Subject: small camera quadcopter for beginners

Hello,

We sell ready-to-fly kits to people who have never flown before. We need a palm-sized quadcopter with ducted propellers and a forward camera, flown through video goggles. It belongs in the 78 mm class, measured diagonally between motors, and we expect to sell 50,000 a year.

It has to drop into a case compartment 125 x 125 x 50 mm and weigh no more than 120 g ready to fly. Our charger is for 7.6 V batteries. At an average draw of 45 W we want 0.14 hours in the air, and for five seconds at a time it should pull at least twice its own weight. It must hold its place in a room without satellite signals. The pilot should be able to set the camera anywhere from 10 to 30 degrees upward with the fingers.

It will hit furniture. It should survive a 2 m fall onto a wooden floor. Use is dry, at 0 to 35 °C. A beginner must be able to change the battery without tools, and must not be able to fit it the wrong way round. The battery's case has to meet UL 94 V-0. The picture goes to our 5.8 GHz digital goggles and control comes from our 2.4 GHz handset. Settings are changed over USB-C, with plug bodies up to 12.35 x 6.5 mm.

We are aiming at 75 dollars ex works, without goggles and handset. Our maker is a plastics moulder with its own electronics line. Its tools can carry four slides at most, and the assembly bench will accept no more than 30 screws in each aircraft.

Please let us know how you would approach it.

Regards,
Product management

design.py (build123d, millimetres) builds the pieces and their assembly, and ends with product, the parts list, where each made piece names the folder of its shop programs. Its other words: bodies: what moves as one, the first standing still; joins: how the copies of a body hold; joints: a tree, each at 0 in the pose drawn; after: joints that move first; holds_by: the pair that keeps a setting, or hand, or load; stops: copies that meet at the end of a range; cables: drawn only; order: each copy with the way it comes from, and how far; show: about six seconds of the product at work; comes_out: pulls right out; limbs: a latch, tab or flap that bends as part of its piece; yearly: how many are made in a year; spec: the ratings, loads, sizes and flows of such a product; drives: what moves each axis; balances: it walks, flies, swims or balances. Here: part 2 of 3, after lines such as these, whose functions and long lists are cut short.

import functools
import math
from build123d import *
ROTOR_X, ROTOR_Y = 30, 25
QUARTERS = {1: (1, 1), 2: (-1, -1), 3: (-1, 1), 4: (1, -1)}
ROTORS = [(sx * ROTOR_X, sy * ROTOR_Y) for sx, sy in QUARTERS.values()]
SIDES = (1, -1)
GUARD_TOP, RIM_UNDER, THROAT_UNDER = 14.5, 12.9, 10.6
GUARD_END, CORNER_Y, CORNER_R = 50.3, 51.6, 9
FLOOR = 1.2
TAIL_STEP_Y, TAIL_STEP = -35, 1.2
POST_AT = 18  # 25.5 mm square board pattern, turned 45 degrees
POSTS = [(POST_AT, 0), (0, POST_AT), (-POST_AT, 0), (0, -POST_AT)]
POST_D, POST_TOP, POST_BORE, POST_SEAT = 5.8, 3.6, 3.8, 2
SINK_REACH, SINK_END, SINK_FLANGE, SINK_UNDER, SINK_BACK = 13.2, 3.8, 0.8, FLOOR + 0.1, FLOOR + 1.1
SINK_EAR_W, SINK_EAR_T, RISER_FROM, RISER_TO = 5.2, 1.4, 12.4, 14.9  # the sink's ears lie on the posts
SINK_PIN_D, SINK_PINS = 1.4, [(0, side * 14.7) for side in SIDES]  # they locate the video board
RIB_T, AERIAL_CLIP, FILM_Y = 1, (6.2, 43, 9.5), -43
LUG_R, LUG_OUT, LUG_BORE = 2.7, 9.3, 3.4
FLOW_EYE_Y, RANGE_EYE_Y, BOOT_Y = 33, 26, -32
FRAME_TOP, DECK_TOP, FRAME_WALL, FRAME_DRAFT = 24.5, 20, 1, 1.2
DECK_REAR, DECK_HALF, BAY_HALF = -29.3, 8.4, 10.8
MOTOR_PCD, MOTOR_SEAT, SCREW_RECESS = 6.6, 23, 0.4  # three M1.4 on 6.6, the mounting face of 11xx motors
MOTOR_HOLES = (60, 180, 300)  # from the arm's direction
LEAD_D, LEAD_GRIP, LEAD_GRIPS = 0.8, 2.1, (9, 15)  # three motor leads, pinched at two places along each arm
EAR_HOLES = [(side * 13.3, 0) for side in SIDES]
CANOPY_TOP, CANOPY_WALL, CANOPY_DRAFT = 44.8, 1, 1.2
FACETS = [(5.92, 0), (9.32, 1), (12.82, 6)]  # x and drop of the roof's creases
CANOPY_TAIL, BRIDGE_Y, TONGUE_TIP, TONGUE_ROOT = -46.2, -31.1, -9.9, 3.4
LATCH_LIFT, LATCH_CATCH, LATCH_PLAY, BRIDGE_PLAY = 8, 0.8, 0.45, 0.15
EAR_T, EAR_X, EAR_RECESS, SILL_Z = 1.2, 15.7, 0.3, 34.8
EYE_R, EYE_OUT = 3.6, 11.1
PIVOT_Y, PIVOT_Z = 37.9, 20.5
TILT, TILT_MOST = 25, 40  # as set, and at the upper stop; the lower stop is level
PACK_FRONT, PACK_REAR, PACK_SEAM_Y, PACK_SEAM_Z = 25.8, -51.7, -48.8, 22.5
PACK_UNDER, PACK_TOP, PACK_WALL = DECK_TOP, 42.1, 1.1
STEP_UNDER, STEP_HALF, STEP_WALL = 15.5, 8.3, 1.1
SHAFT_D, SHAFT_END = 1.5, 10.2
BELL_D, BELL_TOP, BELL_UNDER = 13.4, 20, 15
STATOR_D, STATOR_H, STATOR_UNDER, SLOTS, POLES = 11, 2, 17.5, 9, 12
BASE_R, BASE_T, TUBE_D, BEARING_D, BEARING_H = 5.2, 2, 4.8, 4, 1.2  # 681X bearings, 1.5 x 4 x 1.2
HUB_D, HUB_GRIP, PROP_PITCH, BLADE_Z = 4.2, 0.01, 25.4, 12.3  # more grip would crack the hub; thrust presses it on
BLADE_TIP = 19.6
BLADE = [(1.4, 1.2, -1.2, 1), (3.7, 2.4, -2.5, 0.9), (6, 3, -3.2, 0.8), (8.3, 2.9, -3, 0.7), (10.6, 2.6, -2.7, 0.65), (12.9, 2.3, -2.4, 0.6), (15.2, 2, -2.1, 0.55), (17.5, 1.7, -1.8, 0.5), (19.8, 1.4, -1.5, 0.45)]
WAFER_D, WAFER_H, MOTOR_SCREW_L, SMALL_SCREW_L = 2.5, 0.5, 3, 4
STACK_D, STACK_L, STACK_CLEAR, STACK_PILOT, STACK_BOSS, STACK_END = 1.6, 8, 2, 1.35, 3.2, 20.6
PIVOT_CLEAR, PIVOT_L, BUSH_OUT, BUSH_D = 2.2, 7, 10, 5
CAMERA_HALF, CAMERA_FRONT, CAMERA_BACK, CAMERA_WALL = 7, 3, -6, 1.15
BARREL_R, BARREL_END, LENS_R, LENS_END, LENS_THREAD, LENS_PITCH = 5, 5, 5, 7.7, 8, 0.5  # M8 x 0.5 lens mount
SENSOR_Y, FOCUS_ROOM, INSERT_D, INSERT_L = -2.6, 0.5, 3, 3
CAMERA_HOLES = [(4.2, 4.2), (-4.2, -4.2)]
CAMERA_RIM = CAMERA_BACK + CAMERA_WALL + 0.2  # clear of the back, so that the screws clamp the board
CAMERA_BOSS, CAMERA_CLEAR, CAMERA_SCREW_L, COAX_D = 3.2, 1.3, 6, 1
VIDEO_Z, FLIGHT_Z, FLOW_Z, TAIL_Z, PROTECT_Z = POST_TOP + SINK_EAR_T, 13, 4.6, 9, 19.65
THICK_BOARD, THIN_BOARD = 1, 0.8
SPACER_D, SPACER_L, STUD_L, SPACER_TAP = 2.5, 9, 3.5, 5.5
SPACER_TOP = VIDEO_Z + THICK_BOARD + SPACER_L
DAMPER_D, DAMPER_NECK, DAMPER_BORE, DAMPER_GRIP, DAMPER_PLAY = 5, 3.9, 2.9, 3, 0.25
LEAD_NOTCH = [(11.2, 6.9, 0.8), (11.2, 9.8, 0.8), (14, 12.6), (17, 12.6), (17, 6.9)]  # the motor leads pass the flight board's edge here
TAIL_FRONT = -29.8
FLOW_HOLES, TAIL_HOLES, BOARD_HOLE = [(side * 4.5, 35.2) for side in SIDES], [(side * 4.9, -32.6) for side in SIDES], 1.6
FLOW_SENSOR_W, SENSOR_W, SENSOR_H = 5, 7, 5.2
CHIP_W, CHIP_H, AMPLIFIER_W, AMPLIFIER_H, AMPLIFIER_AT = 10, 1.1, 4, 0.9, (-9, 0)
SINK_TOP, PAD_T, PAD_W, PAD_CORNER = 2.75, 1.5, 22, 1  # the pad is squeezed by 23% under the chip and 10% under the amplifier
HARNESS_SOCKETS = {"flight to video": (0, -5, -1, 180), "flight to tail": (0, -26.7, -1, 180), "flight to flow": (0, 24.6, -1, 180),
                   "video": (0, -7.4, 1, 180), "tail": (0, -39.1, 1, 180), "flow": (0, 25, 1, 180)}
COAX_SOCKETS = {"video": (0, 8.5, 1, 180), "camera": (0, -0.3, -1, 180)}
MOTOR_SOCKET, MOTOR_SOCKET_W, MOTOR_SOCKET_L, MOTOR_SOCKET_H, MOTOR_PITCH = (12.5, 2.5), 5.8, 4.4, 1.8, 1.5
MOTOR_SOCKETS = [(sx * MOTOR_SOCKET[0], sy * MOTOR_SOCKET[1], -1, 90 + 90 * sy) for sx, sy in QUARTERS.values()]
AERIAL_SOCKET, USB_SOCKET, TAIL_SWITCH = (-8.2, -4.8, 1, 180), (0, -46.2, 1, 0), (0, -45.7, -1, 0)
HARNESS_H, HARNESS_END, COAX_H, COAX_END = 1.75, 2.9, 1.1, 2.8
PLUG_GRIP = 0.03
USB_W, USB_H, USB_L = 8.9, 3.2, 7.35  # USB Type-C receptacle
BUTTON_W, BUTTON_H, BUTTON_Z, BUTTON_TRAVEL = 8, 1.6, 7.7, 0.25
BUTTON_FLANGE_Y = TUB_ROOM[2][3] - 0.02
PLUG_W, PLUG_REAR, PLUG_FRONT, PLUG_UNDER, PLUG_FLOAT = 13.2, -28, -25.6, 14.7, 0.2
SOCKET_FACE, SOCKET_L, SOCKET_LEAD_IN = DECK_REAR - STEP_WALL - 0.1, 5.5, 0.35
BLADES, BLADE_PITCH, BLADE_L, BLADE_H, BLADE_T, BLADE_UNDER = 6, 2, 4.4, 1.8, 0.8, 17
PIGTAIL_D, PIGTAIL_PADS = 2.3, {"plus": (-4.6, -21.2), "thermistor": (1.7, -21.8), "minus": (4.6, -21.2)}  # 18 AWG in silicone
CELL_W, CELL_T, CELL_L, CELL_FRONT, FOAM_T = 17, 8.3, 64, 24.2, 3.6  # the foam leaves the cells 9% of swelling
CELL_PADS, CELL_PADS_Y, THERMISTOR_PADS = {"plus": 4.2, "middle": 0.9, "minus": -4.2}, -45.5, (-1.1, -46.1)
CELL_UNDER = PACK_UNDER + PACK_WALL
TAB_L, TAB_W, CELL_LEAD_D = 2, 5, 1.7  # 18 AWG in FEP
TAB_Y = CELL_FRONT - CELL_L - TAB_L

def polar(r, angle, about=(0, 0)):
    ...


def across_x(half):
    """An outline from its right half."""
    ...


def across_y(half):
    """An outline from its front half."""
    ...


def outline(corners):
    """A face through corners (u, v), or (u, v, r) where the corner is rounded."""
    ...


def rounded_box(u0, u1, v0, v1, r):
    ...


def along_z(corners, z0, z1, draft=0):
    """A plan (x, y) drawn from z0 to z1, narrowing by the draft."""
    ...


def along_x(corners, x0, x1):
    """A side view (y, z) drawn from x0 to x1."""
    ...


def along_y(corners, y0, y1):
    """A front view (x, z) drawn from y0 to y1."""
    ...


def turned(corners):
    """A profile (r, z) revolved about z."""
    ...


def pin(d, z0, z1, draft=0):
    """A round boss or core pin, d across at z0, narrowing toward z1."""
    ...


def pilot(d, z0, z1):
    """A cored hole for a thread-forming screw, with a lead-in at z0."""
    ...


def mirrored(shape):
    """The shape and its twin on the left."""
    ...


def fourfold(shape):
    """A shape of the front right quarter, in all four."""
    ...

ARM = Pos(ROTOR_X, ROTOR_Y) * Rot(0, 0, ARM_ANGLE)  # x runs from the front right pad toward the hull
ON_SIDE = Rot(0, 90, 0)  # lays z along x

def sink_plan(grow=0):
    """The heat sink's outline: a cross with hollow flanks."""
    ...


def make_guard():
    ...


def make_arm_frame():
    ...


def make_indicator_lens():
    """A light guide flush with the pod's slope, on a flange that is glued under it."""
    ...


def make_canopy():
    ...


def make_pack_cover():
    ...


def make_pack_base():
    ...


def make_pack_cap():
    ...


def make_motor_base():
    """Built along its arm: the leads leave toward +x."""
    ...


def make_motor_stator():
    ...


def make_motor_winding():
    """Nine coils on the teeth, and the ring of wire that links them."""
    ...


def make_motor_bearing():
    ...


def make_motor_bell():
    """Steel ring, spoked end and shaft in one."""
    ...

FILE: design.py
def make_motor_magnet():
    """Twelve arcs, lightly joined at their backs."""
    r = BELL_D / 2 - 0.35
    with BuildPart() as magnets:
        with BuildSketch(Plane.XY.offset(STATOR_UNDER - 0.25)):
            Circle(r)
            Circle(STATOR_D / 2 + 0.15, mode=Mode.SUBTRACT)
            with PolarLocations(r - 0.65, POLES):
                Rectangle(1, 0.4, mode=Mode.SUBTRACT)
        extrude(amount=STATOR_H + 0.5)
    return magnets.part


def make_motor_clip():
    with BuildPart() as clip:
        with BuildSketch(Plane.XY.offset(MOTOR_SEAT - 0.35)):
            Circle(1.3)
            Circle(0.5, mode=Mode.SUBTRACT)
            with Locations((1, 0)):
                Rectangle(2, 0.7, mode=Mode.SUBTRACT)
        extrude(amount=0.3)
    return clip.part


@functools.cache
def make_propeller_ccw():
    """Three cambered blades of constant pitch; the first lies along +x."""
    def aerofoil(r, lead, trail, thick):
        rise = min(PROP_PITCH / (2 * math.pi * r), 0.62)
        top, low = ([Vector(r, lead + (trail - lead) * t, BLADE_Z + (lead + (trail - lead) * t) * rise + (lead - trail) * 0.2 * t * (1 - t) + way * thick * full / 2)
                     for t, full in ((0, 0), (0.08, 0.65), (0.3, 1), (0.65, 0.8), (0.92, 0.4), (1, 0))] for way in SIDES)
        return Wire([Edge.make_spline(top), Edge.make_spline(low[::-1])])
    tip = along_z([(0, 6), (BLADE_TIP - 4, 4), (BLADE_TIP, 1.3, 1.6), (BLADE_TIP - 0.1, -1.5, 0.8), (BLADE_TIP - 4, -5), (0, -6)], SHAFT_END - 1, BELL_UNDER)
    blade = Solid.make_loft([aerofoil(*row) for row in BLADE]) & tip
    with BuildPart() as propeller:
        add(turned([(0, SHAFT_END), (HUB_D / 2, SHAFT_END, 0.5), (HUB_D / 2, BELL_UNDER, 0.3), (0, BELL_UNDER)]))
        with PolarLocations(0, 3):
            add(blade)
        add(turned([(0, SHAFT_END), ((SHAFT_D - HUB_GRIP) / 2, SHAFT_END), ((SHAFT_D - HUB_GRIP) / 2, BELL_UNDER - 0.3), (SHAFT_D / 2 + 0.2, BELL_UNDER), (0, BELL_UNDER)]), mode=Mode.SUBTRACT)
    return propeller.part


def make_propeller_cw():
    with BuildPart() as propeller:
        add(make_propeller_ccw())
        mirror(about=Plane.XZ, mode=Mode.REPLACE)
    return propeller.part


def along_lens(solid):
    """Lays what was built along z along the camera's y."""
    return Rot(-90, 0, 0) * solid


def camera_plan(inset=0):
    return rounded_box(inset - CAMERA_HALF, CAMERA_HALF - inset, inset - CAMERA_HALF, CAMERA_HALF - inset, 1.3 - inset * 0.8)


def camera_side_holes():
    return mirrored(ON_SIDE * pin(INSERT_D - 0.08, CAMERA_HALF + 1, 3))


def camera_room():
    return along_lens(along_z(camera_plan(CAMERA_WALL - 0.05), CAMERA_RIM, CAMERA_FRONT - CAMERA_WALL, 0.6))


def camera_notch():
    """Way out for the lead"""
    return along_z(rounded_box(-1, 1, CAMERA_RIM - 1, CAMERA_RIM + 1.5, 0.6), -CAMERA_HALF - 1, -CAMERA_HALF + 1.5)


def camera_bore(d):
    return along_lens(pin(d, BARREL_END + 1, CAMERA_FRONT - CAMERA_WALL - 0.5, 0.5 * (d < LENS_THREAD)))


@functools.cache
def make_camera_housing(bore=LENS_THREAD):
    inside = CAMERA_FRONT - CAMERA_WALL
    with BuildPart() as housing:
        add(along_lens(along_z(camera_plan(), CAMERA_RIM, CAMERA_FRONT, 0.6)))
        chamfer(housing.edges().group_by(Axis.Y)[-1], 0.5)
        add(along_lens(pin(2 * BARREL_R, CAMERA_FRONT, BARREL_END, 1)))
        add(camera_room(), mode=Mode.SUBTRACT)
        # Side bosses for the inserts and corner bosses for the screws; the board lies on all four
        add(mirrored(along_lens(along_z(rounded_box(3.9, CAMERA_HALF - 0.5, -2.5, 2.5, 0.4), inside + 0.5, SENSOR_Y, 0.6))))
        for u, v in CAMERA_HOLES:
            corner = math.copysign(CAMERA_HALF - 0.5, u)
            add(along_lens(along_z([(u * 0.72, v * 0.72, 1.2), (corner, v * 0.72), (corner, corner), (u * 0.72, corner)], inside + 0.5, SENSOR_Y, 0.6)))
            add(along_lens(Pos(u, v) * pilot(0.95, SENSOR_Y, SENSOR_Y + 3.3)), mode=Mode.SUBTRACT)
        add([camera_bore(bore), *camera_side_holes(), camera_notch()], mode=Mode.SUBTRACT)
    return housing.part


def make_camera_back():
    """Built flat, with its inside up. Only its two bosses bear, on the board."""
    board, lip = SENSOR_Y - THIN_BOARD - CAMERA_BACK, CAMERA_HALF - CAMERA_WALL - 0.1
    with BuildPart() as back:
        add(along_z(camera_plan(), 0, CAMERA_WALL))
        with BuildSketch(Plane.XY.offset(CAMERA_WALL)):  # a lip locates it and shuts out the light
            RectangleRounded(2 * lip, 2 * lip, 0.6)
            RectangleRounded(2 * lip - 1.8, 2 * lip - 1.8, 0.3, mode=Mode.SUBTRACT)
            with Locations((0, lip)):
                Rectangle(2.2, 3, mode=Mode.SUBTRACT)
        extrude(amount=0.7)
        with Locations(*CAMERA_HOLES):
            add(pin(CAMERA_BOSS, CAMERA_WALL, board))
            add(pin(CAMERA_CLEAR, 0, board), mode=Mode.SUBTRACT)
    return back.part


def make_camera_lens():
    rear, neck = SENSOR_Y + 2, CAMERA_FRONT - CAMERA_WALL + 0.1
    with BuildPart() as lens:
        add(along_lens(turned([(0, rear), (2.6, rear), (2.9, neck), (LENS_THREAD / 2, neck), (LENS_THREAD / 2, BARREL_END + FOCUS_ROOM), (LENS_R, BARREL_END + FOCUS_ROOM), (LENS_R, LENS_END, 0.3), (4.2, LENS_END), (4.2, LENS_END - 0.4), (0, LENS_END - 0.4)])))
    return lens.part


def make_lens_glass():
    with BuildPart() as glass:
        with BuildSketch(Plane.XY):
            with BuildLine():
                Polyline((0, LENS_END + 0.9), (0, LENS_END - 0.4), (4.2, LENS_END - 0.4), (4.2, LENS_END - 0.1))
                TangentArc((0, LENS_END + 0.9), (4.2, LENS_END - 0.1), tangent=(1, 0))
            make_face()
        revolve(axis=Axis.Y)
    return glass.part


def grommet(d, neck, bore, levels):
    """A rubber sleeve with a groove; levels: foot, both flanks of the groove, top."""
    foot, low, high, top = levels
    with BuildPart() as sleeve:
        add(turned([(bore / 2, foot), (d / 2, foot, 0.3), (d / 2, low), (neck / 2, low), (neck / 2, high), (d / 2, high), (d / 2, top, 0.3), (bore / 2, top)]))
    return sleeve.part


def damper_relief():
    return turned([(0, SPACER_TOP), (DAMPER_BORE / 2, SPACER_TOP), (DAMPER_BORE / 2, SPACER_TOP - SPACER_L + DAMPER_GRIP + 0.4), (0, SPACER_TOP - SPACER_L + DAMPER_GRIP - 1.4)])


def make_board_damper():
    """Shore 30 A. Only its foot grips the spacer, so the flight board stands on 4 mm of free rubber: about 250 Hz upright and 140 sideways,
    against 700 Hz and more from the rotors. Spacer and boss stop it in a crash"""
    with BuildPart() as damper:
        add(grommet(DAMPER_D, DAMPER_NECK, SPACER_D - 0.1, (SPACER_TOP - SPACER_L, FLIGHT_Z, FLIGHT_Z + THICK_BOARD, SPACER_TOP - DAMPER_PLAY)))
        add(damper_relief(), mode=Mode.SUBTRACT)
    return damper.part


def make_camera_bush():
    """Drawn 0.15 into the camera and into the canopy's eye: the screw sets the squeeze, and its friction keeps the tilt."""
    return grommet(BUSH_D, LUG_BORE, 2, (CAMERA_HALF - 0.15, 7.8, LUG_OUT, BUSH_OUT + 0.15))


def sink_ears():
    """The sink's four ears, carried down to its flange"""
    half = SINK_EAR_W / 2 + 0.2
    ear = along_z([(RISER_FROM, -half, 0.8), (POST_AT + half, -half, 2.4), (POST_AT + half, half, 2.4), (RISER_FROM, half, 0.8)], SINK_UNDER, VIDEO_Z, 3)
    return [Rot(0, 0, 90 * k) * ear for k in range(len(POSTS))]


def make_heat_sink(stock=0):
    """The stack screws clamp its ears between the posts and the video board, so a blow on the belly passes the chips by."""
    under_ear = along_y([(RISER_TO - 0.3, SINK_UNDER - 0.1), (RISER_TO, POST_TOP, 0.6), (25, POST_TOP), (25, SINK_UNDER - 0.1)], -5, 5)
    with BuildPart() as sink:
        add(sink_ears())
        with PolarLocations(0, len(POSTS)):
            add(under_ear, mode=Mode.SUBTRACT)
        add(along_z(sink_plan(), SINK_UNDER, 0.1, 3))
        add(along_z(sink_plan(SINK_FLANGE), SINK_UNDER, SINK_BACK, 3))  # flange
        add(along_z(rounded_box(-PAD_W / 2 - 0.3, PAD_W / 2 + 0.3, -CHIP_W / 2 - 0.3, CHIP_W / 2 + 0.3, 1.5), SINK_BACK, SINK_TOP + stock, 5))  # pedestal
        with Locations(*SINK_PINS):
            add(turned([(0, VIDEO_Z), (SINK_PIN_D / 2, VIDEO_Z), (SINK_PIN_D / 2 - 0.04, VIDEO_Z + 0.6), (SINK_PIN_D / 2 - 0.3, VIDEO_Z + 0.9), (0, VIDEO_Z + 0.9)]))
        with Locations(*POSTS):  # a cored lead-in for the screw; the rest of the hole is drilled
            add(turned([(0, POST_TOP), (STACK_CLEAR / 2 + 0.3, POST_TOP), (STACK_CLEAR / 2 - 0.1, POST_TOP + 0.4), (0, POST_TOP + 0.4)]), mode=Mode.SUBTRACT)
            if not stock:
                add(pin(STACK_CLEAR, POST_TOP, VIDEO_Z), mode=Mode.SUBTRACT)
        for x, reach in ((0, 11), (3, 10), (6, 6.8), (9, 4.2), (11.6, 2.4)):
            for side in SIDES[:1 + bool(x)]:
                add(along_z(rounded_box(side * x - 0.55, side * x + 0.55, -reach, reach, 0.5), 0.1, 0.6, 10), mode=Mode.SUBTRACT)
    return sink.part


def sheet_pad(width, length, thick):
    with BuildPart() as pad:
        with BuildSketch():
            RectangleRounded(width, length, PAD_CORNER)
        extrude(amount=thick)
    return pad.part


def make_thermal_pad():
    return sheet_pad(PAD_W, CHIP_W, PAD_T)


def make_cell_foam():
    return sheet_pad(CELL_W - 3, CELL_L - 8, FOAM_T)


def make_tail_button():
    """Stands 0.45 out of the port's flat: more than its travel, yet behind the body of a USB plug."""
    inner = BUTTON_FLANGE_Y
    with BuildPart() as button:
        add(along_y(rounded_box(-BUTTON_W / 2, BUTTON_W / 2, BUTTON_Z - BUTTON_H / 2, BUTTON_Z + BUTTON_H / 2, 0.5), -GUARD_END + 0.05, inner))
        chamfer(button.edges().group_by(Axis.Y)[0], 0.2)
        add(along_y(rounded_box(-BUTTON_W / 2 - 0.8, BUTTON_W / 2 + 0.8, BUTTON_Z - BUTTON_H / 2 - 0.6, TAIL_Z - 0.2, 0.5), inner, inner + 1))  # flange
    return button.part


def board(corners, thick, holes=(), hole=BOARD_HOLE):
    """A bare board."""
    with BuildPart() as laminate:
        with BuildSketch():
            add(outline(corners))
            if holes:
                with Locations(*holes):
                    Circle(hole / 2, mode=Mode.SUBTRACT)
        extrude(amount=thick)
    return laminate.part


def make_flight_board():
    """Its edge follows the ducts; its tail narrows between the ledges of the battery plug."""
    with BuildPart() as laminate:
        add(board(across_x([(7, 27, 1), (7, ROTOR_Y), (22.2, ROTOR_Y), (22.2, -ROTOR_Y), (5.3, -ROTOR_Y, 0.5), (5.3, -29.1, 1)]), THICK_BOARD, POSTS, DAMPER_NECK))
        with Locations(*ROTORS):
            add(pin(2 * (ROTOR_X - 6.95), 0, THICK_BOARD), mode=Mode.SUBTRACT)
        add(fourfold(along_z(LEAD_NOTCH, 0, THICK_BOARD)), mode=Mode.SUBTRACT)
    return laminate.part


def make_video_board():
    ear, reach = 2.5, POST_AT + 2.6
    with BuildPart() as laminate:
        add(board(across_x(across_y([(ear, reach, 2.2), (ear, 16.4, 1), (16.4, ear, 1), (reach, ear, 2.2)])), THICK_BOARD, POSTS, STACK_CLEAR))
        with Locations(*SINK_PINS):
            add(pin(SINK_PIN_D + 0.1, 0, THICK_BOARD), mode=Mode.SUBTRACT)
    return laminate.part


def make_tail_board():
    """Its front edge lies against two stops in the guard."""
    return board(rounded_box(-7.1, 7.1, -48.5, TAIL_FRONT, 0.6), THIN_BOARD, TAIL_HOLES)


def make_flow_board():
    return board(across_x([(6.6, 37.4, 1), (6.6, 32.6, 0.5), (5.4, 32.6, 0.5), (5.4, 22.2, 1)]), THIN_BOARD, FLOW_HOLES)


def make_camera_board():
    return board(rounded_box(-5.75, 5.75, -5.75, 5.75, 0.6), THIN_BOARD, CAMERA_HOLES, CAMERA_CLEAR)


def make_protection_board():
    return board(rounded_box(-7, 7, -47.4, SOCKET_FACE - 0.1, 0.8), THIN_BOARD)


def block(x, y0, y1, z0, z1):
    """A block, x wide, about the centre line."""
    return Solid.make_box(x, y1 - y0, z1 - z0, Plane((-x / 2, y0, z0)))


def bought(solids, hollows=()):
    with BuildPart() as unit:
        add(solids)
        if hollows:
            add(hollows, mode=Mode.SUBTRACT)
    return unit.part


# Sockets and plugs stand on their board at z = 0; side-entry ones face -y. The ribs on the plugs are their keys.
def make_harness_plug(grip=PLUG_GRIP):
    return bought([block(6.8 + grip, -HARNESS_END, 0.7, 0.25, 1.45), block(7.8, -HARNESS_END, -1.35, 0.25, 1.45), block(7.4, -1.35, 0.7, 0.25, 0.65)])


def make_harness_socket():
    return bought([block(8.6, -1.35, 1.35, 0, HARNESS_H)], [make_harness_plug(0)])


def make_coax_plug(grip=PLUG_GRIP):
    return bought([block(6.4 + grip, -COAX_END, 0.5, 0.2, 0.9), block(7.4, -COAX_END, -1.1, 0.2, COAX_H), block(7, -1.1, 0.5, 0.2, 0.5)])


def make_coax_socket():
    return bought([block(8, -1.1, 1.1, 0, COAX_H)], [make_coax_plug(0)])


def make_motor_plug(grip=PLUG_GRIP):
    """Pressed into its socket from above; the leads leave along the board."""
    end, width = MOTOR_SOCKET_L / 2, MOTOR_SOCKET_W - 1.2
    return bought([block(width + grip, -end, end - 0.7, 0.4, MOTOR_SOCKET_H), block(width + 0.6, -0.6, 0.2, 0.4, MOTOR_SOCKET_H)])


def make_motor_socket():
    return bought([block(MOTOR_SOCKET_W, -MOTOR_SOCKET_L / 2, MOTOR_SOCKET_L / 2, 0, MOTOR_SOCKET_H)], [make_motor_plug(0)])


def make_aerial_socket(grip=PLUG_GRIP / 3):
    return bought([block(2.6, -1.3, 1.3, 0, 0.35), pin(2 + grip, 0.35, 1.25)])


def make_aerial_plug():
    return bought([pin(2.8, 0.45, 2), block(1.6, 0, 3, 1.3, 2)], [make_aerial_socket(0)])


def make_usb_socket():
    def shell(inset, y0, y1):
        return along_y(rounded_box(inset - USB_W / 2, USB_W / 2 - inset, inset, USB_H - inset, 1.3 - inset), y0, y1)
    return bought([shell(0, -USB_L / 2, USB_L / 2) - shell(0.3, -USB_L / 2, 2.5), block(6.7, -2, 3, USB_H / 2 - 0.35, USB_H / 2 + 0.35)])


def make_tail_switch():
    return bought([block(3, -1.25, 1.25, 0, 1.2)], [block(1.8, -1.25, BUTTON_TRAVEL - 0.6, 0.15, 1.05)])


def make_switch_plunger():
    return bought([block(1.7, -2, -0.6, 0.2, 1)])


def at_blades(shape):
    return [Pos((k - (BLADES - 1) / 2) * BLADE_PITCH, 0) * shape for k in range(BLADES)]


def make_battery_plug():
    """Floats in a pocket of the frame, which takes the pack's push and pull. Its blades are pointed."""
    tip, top = DECK_REAR - BLADE_L, BLADE_UNDER + BLADE_H
    blade = along_z(across_x([(BLADE_T / 2, PLUG_REAR), (BLADE_T / 2, tip + 0.7), (0.1, tip)]), BLADE_UNDER, top) & \
        along_x([(PLUG_REAR, BLADE_UNDER), (tip + 0.7, BLADE_UNDER), (tip, BLADE_UNDER + 0.5), (tip, top - 0.5), (tip + 0.7, top), (PLUG_REAR, top)], -1, 1)
    housing = block(PLUG_W, PLUG_REAR, PLUG_FRONT, PLUG_UNDER, top)
    return bought([housing.chamfer(0.15, None, housing.edges().group_by(Axis.Z)[-1]), *at_blades(blade)])


def make_battery_socket():
    """Each slot has a funnel."""
    half, end = BLADE_T / 2 + 0.02, DECK_REAR - BLADE_L - 0.5
    slot = along_z(across_x([(half + SOCKET_LEAD_IN, SOCKET_FACE), (half, SOCKET_FACE - 0.5), (half, end)]), BLADE_UNDER - 0.1, BLADE_UNDER + BLADE_H + 0.3)
    return bought([block(PLUG_W, SOCKET_FACE - SOCKET_L, SOCKET_FACE, STEP_UNDER + STEP_WALL + 0.05, PROTECT_Z)], at_blades(slot))


def make_cell():
    tabs = [Pos(CELL_PADS[pole], 0) * block(TAB_W, TAB_Y, TAB_Y + TAB_L, CELL_T / 2 - 0.1, CELL_T / 2 + 0.1) for pole in ("plus", "minus")]
    return bought([along_y(rounded_box(-CELL_W / 2, CELL_W / 2, 0, CELL_T, 1.2), CELL_FRONT - CELL_L, CELL_FRONT), *tabs])


def make_thermistor():
    return bought([block(2.4, -0.5, 0, 0, 2)])


def make_video_chip():
    return bought([block(CHIP_W, -CHIP_W / 2, CHIP_W / 2, 0, CHIP_H)])


def make_video_amplifier():
    return bought([block(AMPLIFIER_W, -AMPLIFIER_W / 2, AMPLIFIER_W / 2, 0, AMPLIFIER_H)])


def make_image_sensor():
    return bought([block(SENSOR_W, -SENSOR_H / 2, SENSOR_H / 2, 0, 0.7)])


def make_flow_sensor():
    return bought([block(FLOW_SENSOR_W, -FLOW_SENSOR_W / 2, FLOW_SENSOR_W / 2, 0, 1), pin(3.2, 1, FLOW_Z - 0.7)])


def make_range_sensor():
    return bought([block(4.9, -1.25, 1.25, 0, 1.55)], [Pos(x, 0) * pin(1.2, 1.45, 1.55) for x in (-1.4, 1.4)])


def make_video_aerial():
    return sheet_pad(12, 5.6, 0.3)

def screw(d, length, head_d, head_h, edge, point=0.3):
    """A cross-recessed screw: the head bears on z = 0, the shank points down."""
    with BuildPart() as part:
        add(turned([(0, -length), (d / 2 - 0.2, -length), (d / 2, point - length), (d / 2, 0), (head_d / 2, 0), (head_d / 2, head_h, edge), (0, head_h)]))
        arm = along_y(across_x([(head_d * 0.3, head_h), (d * 0.15, head_h - d * 0.6)]), -d * 0.12, d * 0.12)
        add([arm, Rot(0, 0, 90) * arm], mode=Mode.SUBTRACT)
    return part.part


def make_motor_screw():
    return screw(1.4, MOTOR_SCREW_L, WAFER_D, WAFER_H, 0.15)


def make_small_screw():
    return screw(1.4, SMALL_SCREW_L, WAFER_D, WAFER_H, 0.15)


def make_stack_screw():
    return screw(STACK_D, STACK_L, 3, 1, 0.5)


def make_camera_screw():
    return screw(1.2, CAMERA_SCREW_L, 2.1, 0.6, 0.2)


def make_pivot_screw():
    return screw(2, PIVOT_L, 3.6, 1.3, 1.1)


def make_spacer():
    """Its stud is screwed into the frame. The stack screw finds its countersink, and clamps post, heat sink and video board against it"""
    r, stud = SPACER_D / 2, STACK_D / 2
    return bought([turned([(0, SPACER_TAP), (stud, SPACER_TAP), (stud, 0.2), (stud + 0.2, 0), (r - 0.1, 0), (r, 0.3), (r, SPACER_L), (stud, SPACER_L), (stud, SPACER_L + STUD_L - 0.3), (stud - 0.2, SPACER_L + STUD_L), (0, SPACER_L + STUD_L)])])


def make_pivot_insert():
    return bought([pin(INSERT_D, -INSERT_L, 0)], [pin(2, -INSERT_L, 0)])


def on_board(place, under, thick):
    """Where a part stands on a board whose underside is at that height."""
    x, y, side, turn = place
    return Pos(x, y, under + thick * (side > 0)) * Rot(0, 0, turn) * Rot(0, 90 - 90 * side, 0)


CAMERA = Pos(0, PIVOT_Y, PIVOT_Z) * Rot(TILT, 0, 0)
CAMERA_BOARD = CAMERA * Pos(0, SENSOR_Y - THIN_BOARD, 0) * Rot(-90, 0, 0)
CAMERA_COVER = CAMERA * Pos(0, CAMERA_BACK, 0) * Rot(-90, 0, 0)
UPSIDE_DOWN = Rot(180, 0, 0)
MOTORS = [Pos(*at) * Rot(0, 0, math.degrees(math.atan2(-sy, -sx))) for at, (sx, sy) in zip(ROTORS, QUARTERS.values())]
BOARDS = {"flight": (FLIGHT_Z, THICK_BOARD), "video": (VIDEO_Z, THICK_BOARD), "tail": (TAIL_Z, THIN_BOARD), "flow": (FLOW_Z, THIN_BOARD)}
HARNESS_AT = [on_board(place, *BOARDS[name.split()[0]]) for name, place in HARNESS_SOCKETS.items()]
COAX_AT = [on_board(COAX_SOCKETS["video"], *BOARDS["video"]), CAMERA_BOARD * on_board(COAX_SOCKETS["camera"], 0, THIN_BOARD)]
AERIAL_AT = on_board(AERIAL_SOCKET, *BOARDS["video"])
PIVOTS = [Pos(0, PIVOT_Y, PIVOT_Z) * Rot(0, side * 90, 0) for side in SIDES]
MOTOR_PLUGS = [on_board(place, *BOARDS["flight"]) for place in MOTOR_SOCKETS]
FILM_AT = Pos(0, FILM_Y, FLOOR + TAIL_STEP)
THERMISTOR_AT = Pos(0, CELL_FRONT - CELL_L, CELL_UNDER + 1.6)


if __name__ == "__main__":
    lens, damper, bush, cell, bearing = make_indicator_lens(), make_board_damper(), make_camera_bush(), make_cell(), make_motor_bearing()
    base, stator, winding, bell, magnet, clip = make_motor_base(), make_motor_stator(), make_motor_winding(), make_motor_bell(), make_motor_magnet(), make_motor_clip()
    ccw, cw, insert, spacer = make_propeller_ccw(), make_propeller_cw(), make_pivot_insert(), make_spacer()
    motor_screw, small_screw, stack_screw, camera_screw, pivot_screw = make_motor_screw(), make_small_screw(), make_stack_screw(), make_camera_screw(), make_pivot_screw()
    harness_socket, harness_plug, coax_socket, coax_plug = make_harness_socket(), make_harness_plug(), make_coax_socket(), make_coax_plug()
    motor_socket, motor_plug = make_motor_socket(), make_motor_plug()
    assembly = Compound(children=[
        Location() * make_guard(),  # Guard-1
        Location() * make_arm_frame(),  # Arm frame-1
        Location() * make_canopy(),  # Canopy-1
        *[Rot(0, 0, turn) * lens for turn in (0, 180)],  # Indicator lens
        Location() * make_tail_button(),  # Tail button-1
        Location() * make_heat_sink(),  # Heat sink-1
        Pos(0, 0, SINK_TOP) * make_thermal_pad(),  # Thermal pad-1
        *[Pos(*at) * damper for at in POSTS],  # Board damper
        *[Pos(*at, VIDEO_Z + THICK_BOARD) * spacer for at in POSTS],  # Spacer
        *[place * bush for place in PIVOTS],  # Camera bush
        Pos(0, 0, FLIGHT_Z) * make_flight_board(),  # Flight board-1
        Pos(0, 0, VIDEO_Z) * make_video_board(),  # Video board-1
        Pos(0, 0, TAIL_Z) * make_tail_board(),  # Tail board-1
        Pos(0, 0, FLOW_Z) * make_flow_board(),  # Flow board-1
        Pos(0, 0, VIDEO_Z) * UPSIDE_DOWN * make_video_chip(),  # Video chip-1
        Pos(*AMPLIFIER_AT, VIDEO_Z) * UPSIDE_DOWN * make_video_amplifier(),  # Video amplifier-1
        Pos(0, FLOW_EYE_Y, FLOW_Z) * UPSIDE_DOWN * make_flow_sensor(),  # Flow sensor-1
        Pos(0, RANGE_EYE_Y, FLOW_Z) * UPSIDE_DOWN * make_range_sensor(),  # Range sensor-1
        on_board(USB_SOCKET, *BOARDS["tail"]) * make_usb_socket(),  # USB socket-1
        on_board(TAIL_SWITCH, *BOARDS["tail"]) * make_tail_switch(),  # Tail switch-1
        on_board(TAIL_SWITCH, *BOARDS["tail"]) * make_switch_plunger(),  # Switch plunger-1
        Location() * make_battery_plug(),  # Battery plug-1
        *[place * harness_socket for place in HARNESS_AT],  # Harness socket
        *[place * harness_plug for place in HARNESS_AT],  # Harness plug
        *[place * motor_socket for place in MOTOR_PLUGS],  # Motor socket
        *[place * motor_plug for place in MOTOR_PLUGS],  # Motor plug
        *[place * coax_socket for place in COAX_AT],  # Coax socket
        *[place * coax_plug for place in COAX_AT],  # Coax plug
        AERIAL_AT * make_aerial_socket(),  # Aerial socket-1
        AERIAL_AT * make_aerial_plug(),  # Aerial plug-1
        FILM_AT * make_video_aerial(),  # Video aerial-1
        *[place * base for place in MOTORS],  # Motor base
        *[place * stator for place in MOTORS],  # Motor stator
        *[place * winding for place in MOTORS],  # Motor winding
        *[place * Pos(0, 0, z) * bearing for place in MOTORS for z in (STATOR_UNDER - 0.5, MOTOR_SEAT - 0.4 - BEARING_H)],  # Motor bearing
        *[place * bell for place in MOTORS],  # Motor bell
        *[place * magnet for place in MOTORS],  # Motor magnets
        *[place * clip for place in MOTORS],  # Motor clip
        *[Pos(*at) * Rot(0, 0, 90) * ccw for at in ROTORS[:2]],  # Propeller CCW
        *[Pos(*at) * Rot(0, 0, 90) * cw for at in ROTORS[2:]],  # Propeller CW
        CAMERA * make_camera_housing(),  # Camera housing-1
        CAMERA_COVER * make_camera_back(),  # Camera back-1
        CAMERA_BOARD * make_camera_board(),  # Camera board-1
        CAMERA_BOARD * Pos(0, 0, THIN_BOARD) * make_image_sensor(),  # Image sensor-1
        CAMERA * make_camera_lens(),  # Camera lens-1
        CAMERA * make_lens_glass(),  # Lens glass-1
        *[place * Pos(0, 0, CAMERA_HALF - 0.05) * insert for place in PIVOTS],  # Pivot insert
        Location() * make_pack_cover(),  # Pack cover-1
        Location() * make_pack_base(),  # Pack base-1
        Location() * make_pack_cap(),  # Pack cap-1
        *[Pos(0, 0, CELL_UNDER + k * CELL_T) * cell for k in range(2)],  # Cell
        Pos(0, CELL_FRONT - CELL_L / 2, CELL_UNDER + 2 * CELL_T) * make_cell_foam(),  # Cell foam-1
        THERMISTOR_AT * make_thermistor(),  # Thermistor-1
        Pos(0, 0, PROTECT_Z) * make_protection_board(),  # Protection board-1
        Location() * make_battery_socket(),  # Battery socket-1
        *[Pos((place * Pos(*polar(MOTOR_PCD / 2, angle), FRAME_TOP - SCREW_RECESS)).position) * motor_screw for place in MOTORS for angle in MOTOR_HOLES],  # Motor screw
        *[Pos(*at, z) * small_screw for holes, z in ((FLOW_HOLES, FLOW_Z + THIN_BOARD), (TAIL_HOLES, TAIL_Z + THIN_BOARD), (EAR_HOLES, FRAME_TOP + EAR_T - EAR_RECESS)) for at in holes],  # Small screw
        *[Pos(*at, POST_SEAT) * UPSIDE_DOWN * stack_screw for at in POSTS],  # Stack screw
        *[CAMERA_COVER * Pos(*at) * UPSIDE_DOWN * camera_screw for at in CAMERA_HOLES],  # Camera screw
        *[place * Pos(0, 0, EYE_OUT) * pivot_screw for place in PIVOTS],  # Pivot screw
    ])


def copies(name, *numbers):
    return [f"{name}-{n}" for n in numbers]


def spot(place, point, way, body="airframe"):
    """A point of a cable and its direction there, both given in a part's own frame."""
    at = (place * Pos(*point)).position
    return [body, list(at), list((place * Pos(Vector(point) + Vector(way))).position - at)]


def motor_lead(sx, sy, k):
    """One of a motor's three leads: from the winding along the arm's channel, down through the flight board's notch, into its plug. It has no slack."""
    v, z = k * LEAD_D, FRAME_TOP - 1.9
    arm = [spot(ARM, *leg) for leg in (((3.9, v, STATOR_UNDER + STATOR_H + 0.9), (0.7, 0, 1)), ((7, v, z), (1, 0, 0)), ((19.6, v, z), (1, 0, 0)), ((22.4, v, z - 2.4), (0.2, 0, -1)), ((23.4, v, GUARD_TOP), (0.15, 0, -1)))]
    plug = spot(MOTOR_PLUGS[0], (k * MOTOR_PITCH, -MOTOR_SOCKET_L / 2, 1.1), (0, 1, 0))
    return {"d": LEAD_D, "finish": "black silicone", "through": [[body, *[[sx * x, sy * y, z] for x, y, z in pair]] for body, *pair in (*arm, plug)]}


def harness(first, second, between):
    """Eight 32 AWG wires side by side, from one plug to another. between: y, z and direction on the way."""
    return [{"d": 0.4, "finish": "red pvc" if k == 0 else "black pvc",
             "through": [spot(HARNESS_AT[first], (x, -HARNESS_END, 0.85), (0, -1, 0)), *[["airframe", [x, y, z], way] for y, z, way in between], spot(HARNESS_AT[second], (-x, -HARNESS_END, 0.85), (0, 1, 0))]}
            for k in range(8) for x in [(k - 3.5) * 0.8]]


def pigtail(pad, x, d, finish):
    """From the battery plug's solder tails into a plated hole of the flight board."""
    return {"d": d, "finish": finish, "through": [["airframe", [x, PLUG_FRONT, BLADE_UNDER + 0.6], AHEAD], ["airframe", [*PIGTAIL_PADS[pad], FLIGHT_Z + THICK_BOARD], DOWN]]}


def pack_lead(d, finish, start, way, pad):
    """From a cell's tab or the thermistor down to the protection board."""
    return {"d": d, "finish": finish, "through": [["battery", list(start), way], ["battery", [*pad, PROTECT_Z + THIN_BOARD], DOWN]]}


def tab(pole, cell, across=0):
    return [CELL_PADS[pole] + across, TAB_Y + 0.4, CELL_UNDER + (cell + 0.5) * CELL_T]


def male(d, pitch, length):
    return [{"male": True, "d": d, "pitch": pitch, "from": [0, 0, 0], "to": [0, 0, -length]}]


def made(folder, material, finish, **more):
    return {"folder": folder, "material": material, "finish": finish, **more}


def sold(name, material, finish, grams, **more):
    return {"bought": name, "material": material, "finish": finish, "grams": grams, **more}


MOTOR = "brushless outrunner motor 1102, 14000 KV, 7.6 V, 3 A (9 A peak), shaft 1.5"
WIDE_LENS = "M8 x 0.5 lens, 147 degrees, with infrared filter"
SWITCH = "side-push tactile switch B3U-3000P, with return spring, 1.6 N"
GREY = "#808285 plastic"
FOUR = tuple(QUARTERS)
PROPELLERS = [*copies("Propeller CCW", 1, 2), *copies("Propeller CW", 1, 2)]
PACK = ["Pack cover-1", "Pack base-1", "Pack cap-1", "Cell-1", "Cell-2", "Cell foam-1", "Thermistor-1", "Protection board-1", "Battery socket-1"]
UP, DOWN, AHEAD, ASTERN = [0, 0, 1], [0, 0, -1], [0, 1, 0], [0, -1, 0]
LOOK = list(Vector(0, 1, 0).rotate(Axis.X, TILT))
BEHIND, BELOW_CAMERA = [-v for v in LOOK], list(Vector(0, 0, -1).rotate(Axis.X, TILT))
TORQUE_PER_AMP = 60 / (2 * math.pi * 14000)  # N m
RATED_AMPS, PEAK_AMPS, IDLE_AMPS = 3, 9, 0.4
SERIES_LINK = list((Vector(tab("minus", 1)) - Vector(tab("plus", 0))).normalized())
HOVER = 20  # the arms are held so far above the guard while the harnesses are plugged in


def put(names, way=None, travel=20, **more):
    return {"put": [names] if isinstance(names, str) else names, **({"from": way, "travel": travel} if way else {}), **more}


def connector(kind, n, side, mouth):
    """A socket is soldered on, and its plug pushed in."""
    return [put(f"{kind} socket-{n}", side, 10), put(f"{kind} plug-{n}", mouth, 4)]


product = {
    "name": "Ducted FPV quadcopter, 78 mm",
    "yearly": 50000,
    "pieces": {
        "Guard": made("guard", "PA6", GREY),
        "Arm frame": made("arm_frame", "PA6-GF30", GREY),
        "Canopy": made("canopy", "PC-ABS", "#ecece8 plastic"),
        "Indicator lens": made("indicator_lens", "PC", "#ff9c0a plastic"),
        "Tail button": made("tail_button", "PC", "white plastic"),
        "Heat sink": made("heat_sink", "aluminium A380", "#55575a paint"),
        "Thermal pad": made("thermal_pad", "silicone", "#7fa6c9 rubber"),
        "Board damper": made("board_damper", "silicone", "black rubber"),
        "Camera bush": made("camera_bush", "silicone", "black rubber"),
        "Flight board": made("flight_board", "FR4", "black"),
        "Video board": made("video_board", "FR4", "black"),
        "Tail board": made("tail_board", "FR4", "black"),
        "Flow board": made("flow_board", "FR4", "black"),
        "Camera board": made("camera_board", "FR4", "black"),
        "Protection board": made("protection_board", "FR4", "green"),
        "Camera housing": made("camera_housing", "PC-ABS", "black plastic", threads=[{"male": False, "d": LENS_THREAD, "pitch": LENS_PITCH, "from": [0, BARREL_END, 0], "to": [0, CAMERA_FRONT - CAMERA_WALL, 0]}]),
        "Camera back": made("camera_back", "PC-ABS", "black plastic"),
        "Pack cover": made("pack_cover", "PC-ABS V0", GREY),
        "Pack base": made("pack_base", "PC-ABS V0", GREY),
        "Pack cap": made("pack_cap", "PC-ABS V0", GREY),
        "Cell foam": made("cell_foam", "foam", "black foam"),
        "Cell": sold("lithium pouch cell 831764, 3.8 V, 1040 mAh, 15C (30C for 10 s)", "cell in aluminium foil", "aluminium", 20.2),
        "Thermistor": sold("film NTC thermistor 10k with leads", "polyimide", "#b8792a plastic", 0.02),
        "Motor base": sold(MOTOR, "aluminium 7075", "black anodised", 0.4, threads=[{"male": False, "d": 1.4, "pitch": 0.3, "from": [*polar(MOTOR_PCD / 2, a), MOTOR_SEAT], "to": [*polar(MOTOR_PCD / 2, a), MOTOR_SEAT - BASE_T]} for a in MOTOR_HOLES]),
        "Motor stator": sold(MOTOR, "silicon steel", "#4c7a4a paint", 0.6),
        "Motor winding": sold(MOTOR, "copper", "copper", 0.6),
        "Motor bearing": sold(MOTOR, "bearing steel", "steel", 0.07),
        "Motor bell": sold(MOTOR, "aluminium and steel", "black anodised", 0.8),
        "Motor magnets": sold(MOTOR, "neodymium", "nickel", 0.45),
        "Motor clip": sold(MOTOR, "spring steel", "steel", 0.01),
        "Propeller CCW": sold("three-blade propeller 40 mm, pitch 1 inch, bore 1.5, anticlockwise", "PC", "#949597 plastic", 0.3),
        "Propeller CW": sold("three-blade propeller 40 mm, pitch 1 inch, bore 1.5, clockwise", "PC", "#949597 plastic", 0.3),
        "Camera lens": sold(WIDE_LENS, "aluminium and glass", "black anodised", 0.8, threads=[{"male": True, "d": LENS_THREAD, "pitch": LENS_PITCH, "from": [0, BARREL_END, 0], "to": [0, CAMERA_FRONT - CAMERA_WALL + 0.1, 0]}]),
        "Lens glass": sold(WIDE_LENS, "glass", "#0c1a16 glass", 0.1),
        "Image sensor": sold("CMOS image sensor chip, 1/2.8 inch, 2 MP", "silicon and glass", "#27303f glass", 0.06),
        "Video chip": sold("video encoder and 5.8 GHz radio chip, BGA 10 x 10, 2 W", "epoxy", "black plastic", 0.25),
        "Video amplifier": sold("5.8 GHz power amplifier chip SE5004L, QFN 4 x 4, 1.6 W", "epoxy", "black plastic", 0.04),
        "Flow sensor": sold("optical flow sensor chip with lens, 3.3 V", "epoxy", "black plastic", 0.1),
        "Range sensor": sold("infrared range sensor chip VL53L1X, 4 m", "epoxy", "black plastic", 0.03),
        "Video aerial": sold("self-adhesive film aerial, 5.8 GHz", "polyimide and copper", "black plastic", 0.15),
        "USB socket": sold("USB Type-C receptacle, 16 pins", "stainless steel and LCP", "stainless steel", 0.6),
        "Tail switch": sold(SWITCH, "LCP", "steel", 0.02),
        "Switch plunger": sold(SWITCH, "LCP", "black plastic", 0.002),
        "Battery plug": sold("blade battery connector, 6 poles, pitch 2, blades 0.8 x 1.8, 12 A a pole, male with solder tails", "gilt copper alloy in PBT", "brass", 0.9),
        "Battery socket": sold("blade battery connector, 6 poles, pitch 2, blades 0.8 x 1.8, 12 A a pole, female", "gilt copper alloy in PBT", "black plastic", 0.6),
        "Harness socket": sold("JST SM08B-SURS socket, 8 poles, pitch 0.8", "PA9T", "#e8e0c8 plastic", 0.06),
        "Harness plug": sold("JST 08SUR plug, 8 poles, pitch 0.8", "PA66", "white plastic", 0.05),
        "Motor socket": sold("low wire-to-board socket, 3 poles, pitch 1.5, 4 A a pole (10 A for 1 s), mated from above", "LCP and copper alloy", "black plastic", 0.06),
        "Motor plug": sold("low wire-to-board crimp plug, 3 poles, pitch 1.5, 4 A a pole (10 A for 1 s), keyed", "PBT and copper alloy", "white plastic", 0.05),
        "Coax socket": sold("micro-coaxial socket, 14 poles, pitch 0.4", "LCP and bronze", "brass", 0.04),
        "Coax plug": sold("micro-coaxial plug, 14 poles, pitch 0.4", "LCP and bronze", "steel", 0.05),
        "Aerial socket": sold("U.FL socket", "LCP and bronze", "brass", 0.02),
        "Aerial plug": sold("U.FL plug", "bronze", "brass", 0.05),
        "Spacer": sold("round stand-off 2.5 x 9, M1.6 inside, with a self-tapping stud 1.6 x 3.5", "brass", "brass", 0.33,
                       threads=[{"male": False, "d": STACK_D, "pitch": 0.35, "from": [0, 0, 0], "to": [0, 0, SPACER_TAP]}, {"male": True, "d": STACK_D, "pitch": -0.35, "from": [0, 0, SPACER_L], "to": [0, 0, SPACER_L + STUD_L]}]),
        "Pivot insert": sold("knurled brass heat-set insert M2 x 3", "brass", "brass", 0.1, threads=[{"male": False, "d": 2, "pitch": 0.4, "from": [0, 0, 0], "to": [0, 0, -INSERT_L]}]),
        "Motor screw": sold("wafer head screw M1.4 x 3 with thread lock patch, cross recess PH00", "steel", "nickel", 0.05, threads=male(1.4, 0.3, MOTOR_SCREW_L)),
        "Small screw": sold("thread-forming wafer head screw 1.4 x 4, cross recess PH00", "steel", "nickel", 0.06, threads=male(1.4, -0.45, SMALL_SCREW_L)),
        "Stack screw": sold("pan head screw M1.6 x 8 with thread lock patch, cross recess PH00", "steel", "blackened steel", 0.16, threads=male(STACK_D, 0.35, STACK_L)),
        "Camera screw": sold("thread-forming pan head screw 1.2 x 6, cross recess PH000", "steel", "blackened steel", 0.05, threads=male(1.2, -0.4, CAMERA_SCREW_L)),
        "Pivot screw": sold("round head screw M2 x 7 with nylon patch, cross recess PH0", "steel", "blackened steel", 0.24, threads=male(2, 0.4, PIVOT_L)),  # fitted dry: it passes the PC-ABS of canopy and camera
    },
    "bodies": {
        "airframe": ["Guard-1"],
        **{f"rotor {n}": [f"Motor bell-{n}", f"Motor magnets-{n}", f"Motor clip-{n}", propeller] for n, propeller in zip(FOUR, PROPELLERS)},
        "camera": ["Camera housing-1", "Camera back-1", "Camera board-1", "Image sensor-1", "Camera lens-1", "Lens glass-1", "Coax socket-2", "Coax plug-2",
                   *copies("Pivot insert", 1, 2), *copies("Camera screw", 1, 2), *copies("Pivot screw", 1, 2)],
        "battery": PACK,
        "button": ["Tail button-1", "Switch plunger-1"],
    },
    "joins": [
        *[[propeller, f"Motor bell-{n}", "press"] for n, propeller in zip(FOUR, PROPELLERS)],
        *[[f"Indicator lens-{n}", "Arm frame-1", "glue"] for n in (1, 2)],
        *[[f"Pivot insert-{n}", "Camera housing-1", "press"] for n in (1, 2)],
        *[[f"Harness socket-{n}", f"{name.split()[0].title()} board-1", "solder"] for n, name in enumerate(HARNESS_SOCKETS, 1)],
        *[[f"Motor socket-{n}", "Flight board-1", "solder"] for n in FOUR],
        *[[f"Coax socket-{n}", f"{name.title()} board-1", "solder"] for n, name in enumerate(COAX_SOCKETS, 1)],
        *[[f"{kind} plug-{n + 1}", f"{kind} socket-{n + 1}", "press"] for kind, count in (("Harness", 6), ("Motor", 4), ("Coax", 2), ("Aerial", 1)) for n in range(count)],  # held by their contacts and detents, and unplugged by hand
        *[[f"{part}-1", f"{on} board-1", "solder"] for part, on in (("Video chip", "Video"), ("Video amplifier", "Video"), ("Aerial socket", "Video"), ("Flow sensor", "Flow"), ("Range sensor", "Flow"),
                                                                    ("USB socket", "Tail"), ("Tail switch", "Tail"), ("Image sensor", "Camera"), ("Battery socket", "Protection"))],
        ["Camera lens-1", "Camera housing-1", "glue"],  # a drop of locking varnish on the thread, once focused
        ["Lens glass-1", "Camera lens-1", "glue"], ["Protection board-1", "Pack base-1", "glue"],
        ["Thermal pad-1", "Heat sink-1", "glue"], ["Video aerial-1", "Guard-1", "glue"], ["Cell-1", "Pack base-1", "glue"], ["Cell-2", "Cell-1", "glue"], ["Cell foam-1", "Cell-2", "glue"], ["Thermistor-1", "Cell-1", "glue"],  # adhesive films
        ["Pack cover-1", "Pack base-1", "glue"], ["Pack cap-1", "Pack cover-1", "glue"], ["Pack cap-1", "Pack base-1", "glue"],  # cemented on lip, spigot and seam, with a bond line of 0.1
    ],
    "joints": [
        *[{"name": f"rotor {n}", "type": "hinge", "on": "airframe", "moves": f"rotor {n}", "at": [*at, STATOR_UNDER + STATOR_H / 2], "axis": UP} for n, at in zip(FOUR, ROTORS)],
        {"name": "camera tilt", "type": "hinge", "on": "airframe", "moves": "camera", "at": [0, PIVOT_Y, PIVOT_Z], "axis": [1, 0, 0], "range": [-TILT, TILT_MOST - TILT], "holds_by": ["Camera bush-1", "Camera housing-1"]},
        {"name": "battery slide", "type": "slide", "on": "airframe", "moves": "battery", "at": [0, 0, PACK_UNDER], "axis": ASTERN, "range": [0, PACK_FRONT - PACK_REAR], "comes_out": True,
         "after": {"latch": LATCH_LIFT}, "holds_by": ["latch", "Pack cover-1"]},
        {"name": "tail button", "type": "slide", "on": "airframe", "moves": "button", "at": [0, -GUARD_END, BUTTON_Z], "axis": AHEAD, "range": [0, BUTTON_TRAVEL], "holds_by": "hand"},  # the switch's own spring returns it
    ],
    # The tongue does not hinge at its root: the whole slotted roof twists with it, and about 4 N at the tip frees the pack
    "limbs": [{"name": "latch", "of": "Canopy-1", "box": [[-FACETS[0][0], TONGUE_TIP - 1, PACK_TOP], [FACETS[0][0], TONGUE_ROOT, CANOPY_TOP + 1]], "at": [0, TONGUE_ROOT, CANOPY_TOP - 1], "axis": [-1, 0, 0], "range": [0, LATCH_LIFT]}],
    "stops": [{"joint": "camera tilt", "at": -TILT, "between": ["Camera back-1", "Guard-1"]}, {"joint": "camera tilt", "at": TILT_MOST - TILT, "between": ["Camera back-1", "Guard-1"]},
              {"joint": "battery slide", "at": 0, "between": ["Pack base-1", "Arm frame-1"]},
              {"joint": "tail button", "at": 0, "between": ["Tail button-1", "Guard-1"]}, {"joint": "tail button", "at": BUTTON_TRAVEL, "between": ["Switch plunger-1", "Tail switch-1"]}],
    # Direct drive, 106,000 rpm unloaded. The currents are estimates: 3 A a motor for good (12.9 A in all), 9 A while speeding up, less 0.4 A of idling.
    # Hover takes about 44,000 rpm, 1.2 mN m and 0.28 N a rotor; full throttle would give about 0.7 N, at 4.7 A a motor and 19.7 A in all, but the processor stops at a steady 4 A.
    # The 9 A flow in the windings for hundredths of a second at part duty; the processor's current limit keeps the pack's share within its rating.
    "drives": [{"joint": f"rotor {n}", "by": [f"Motor stator-{n}", f"Motor magnets-{n}"], "rated": round((RATED_AMPS - IDLE_AMPS) * TORQUE_PER_AMP, 5), "peak": round((PEAK_AMPS - IDLE_AMPS) * TORQUE_PER_AMP, 5), "speed": 14000 * 7.6 * 6} for n in FOUR],
    "balances": True,  # it flies
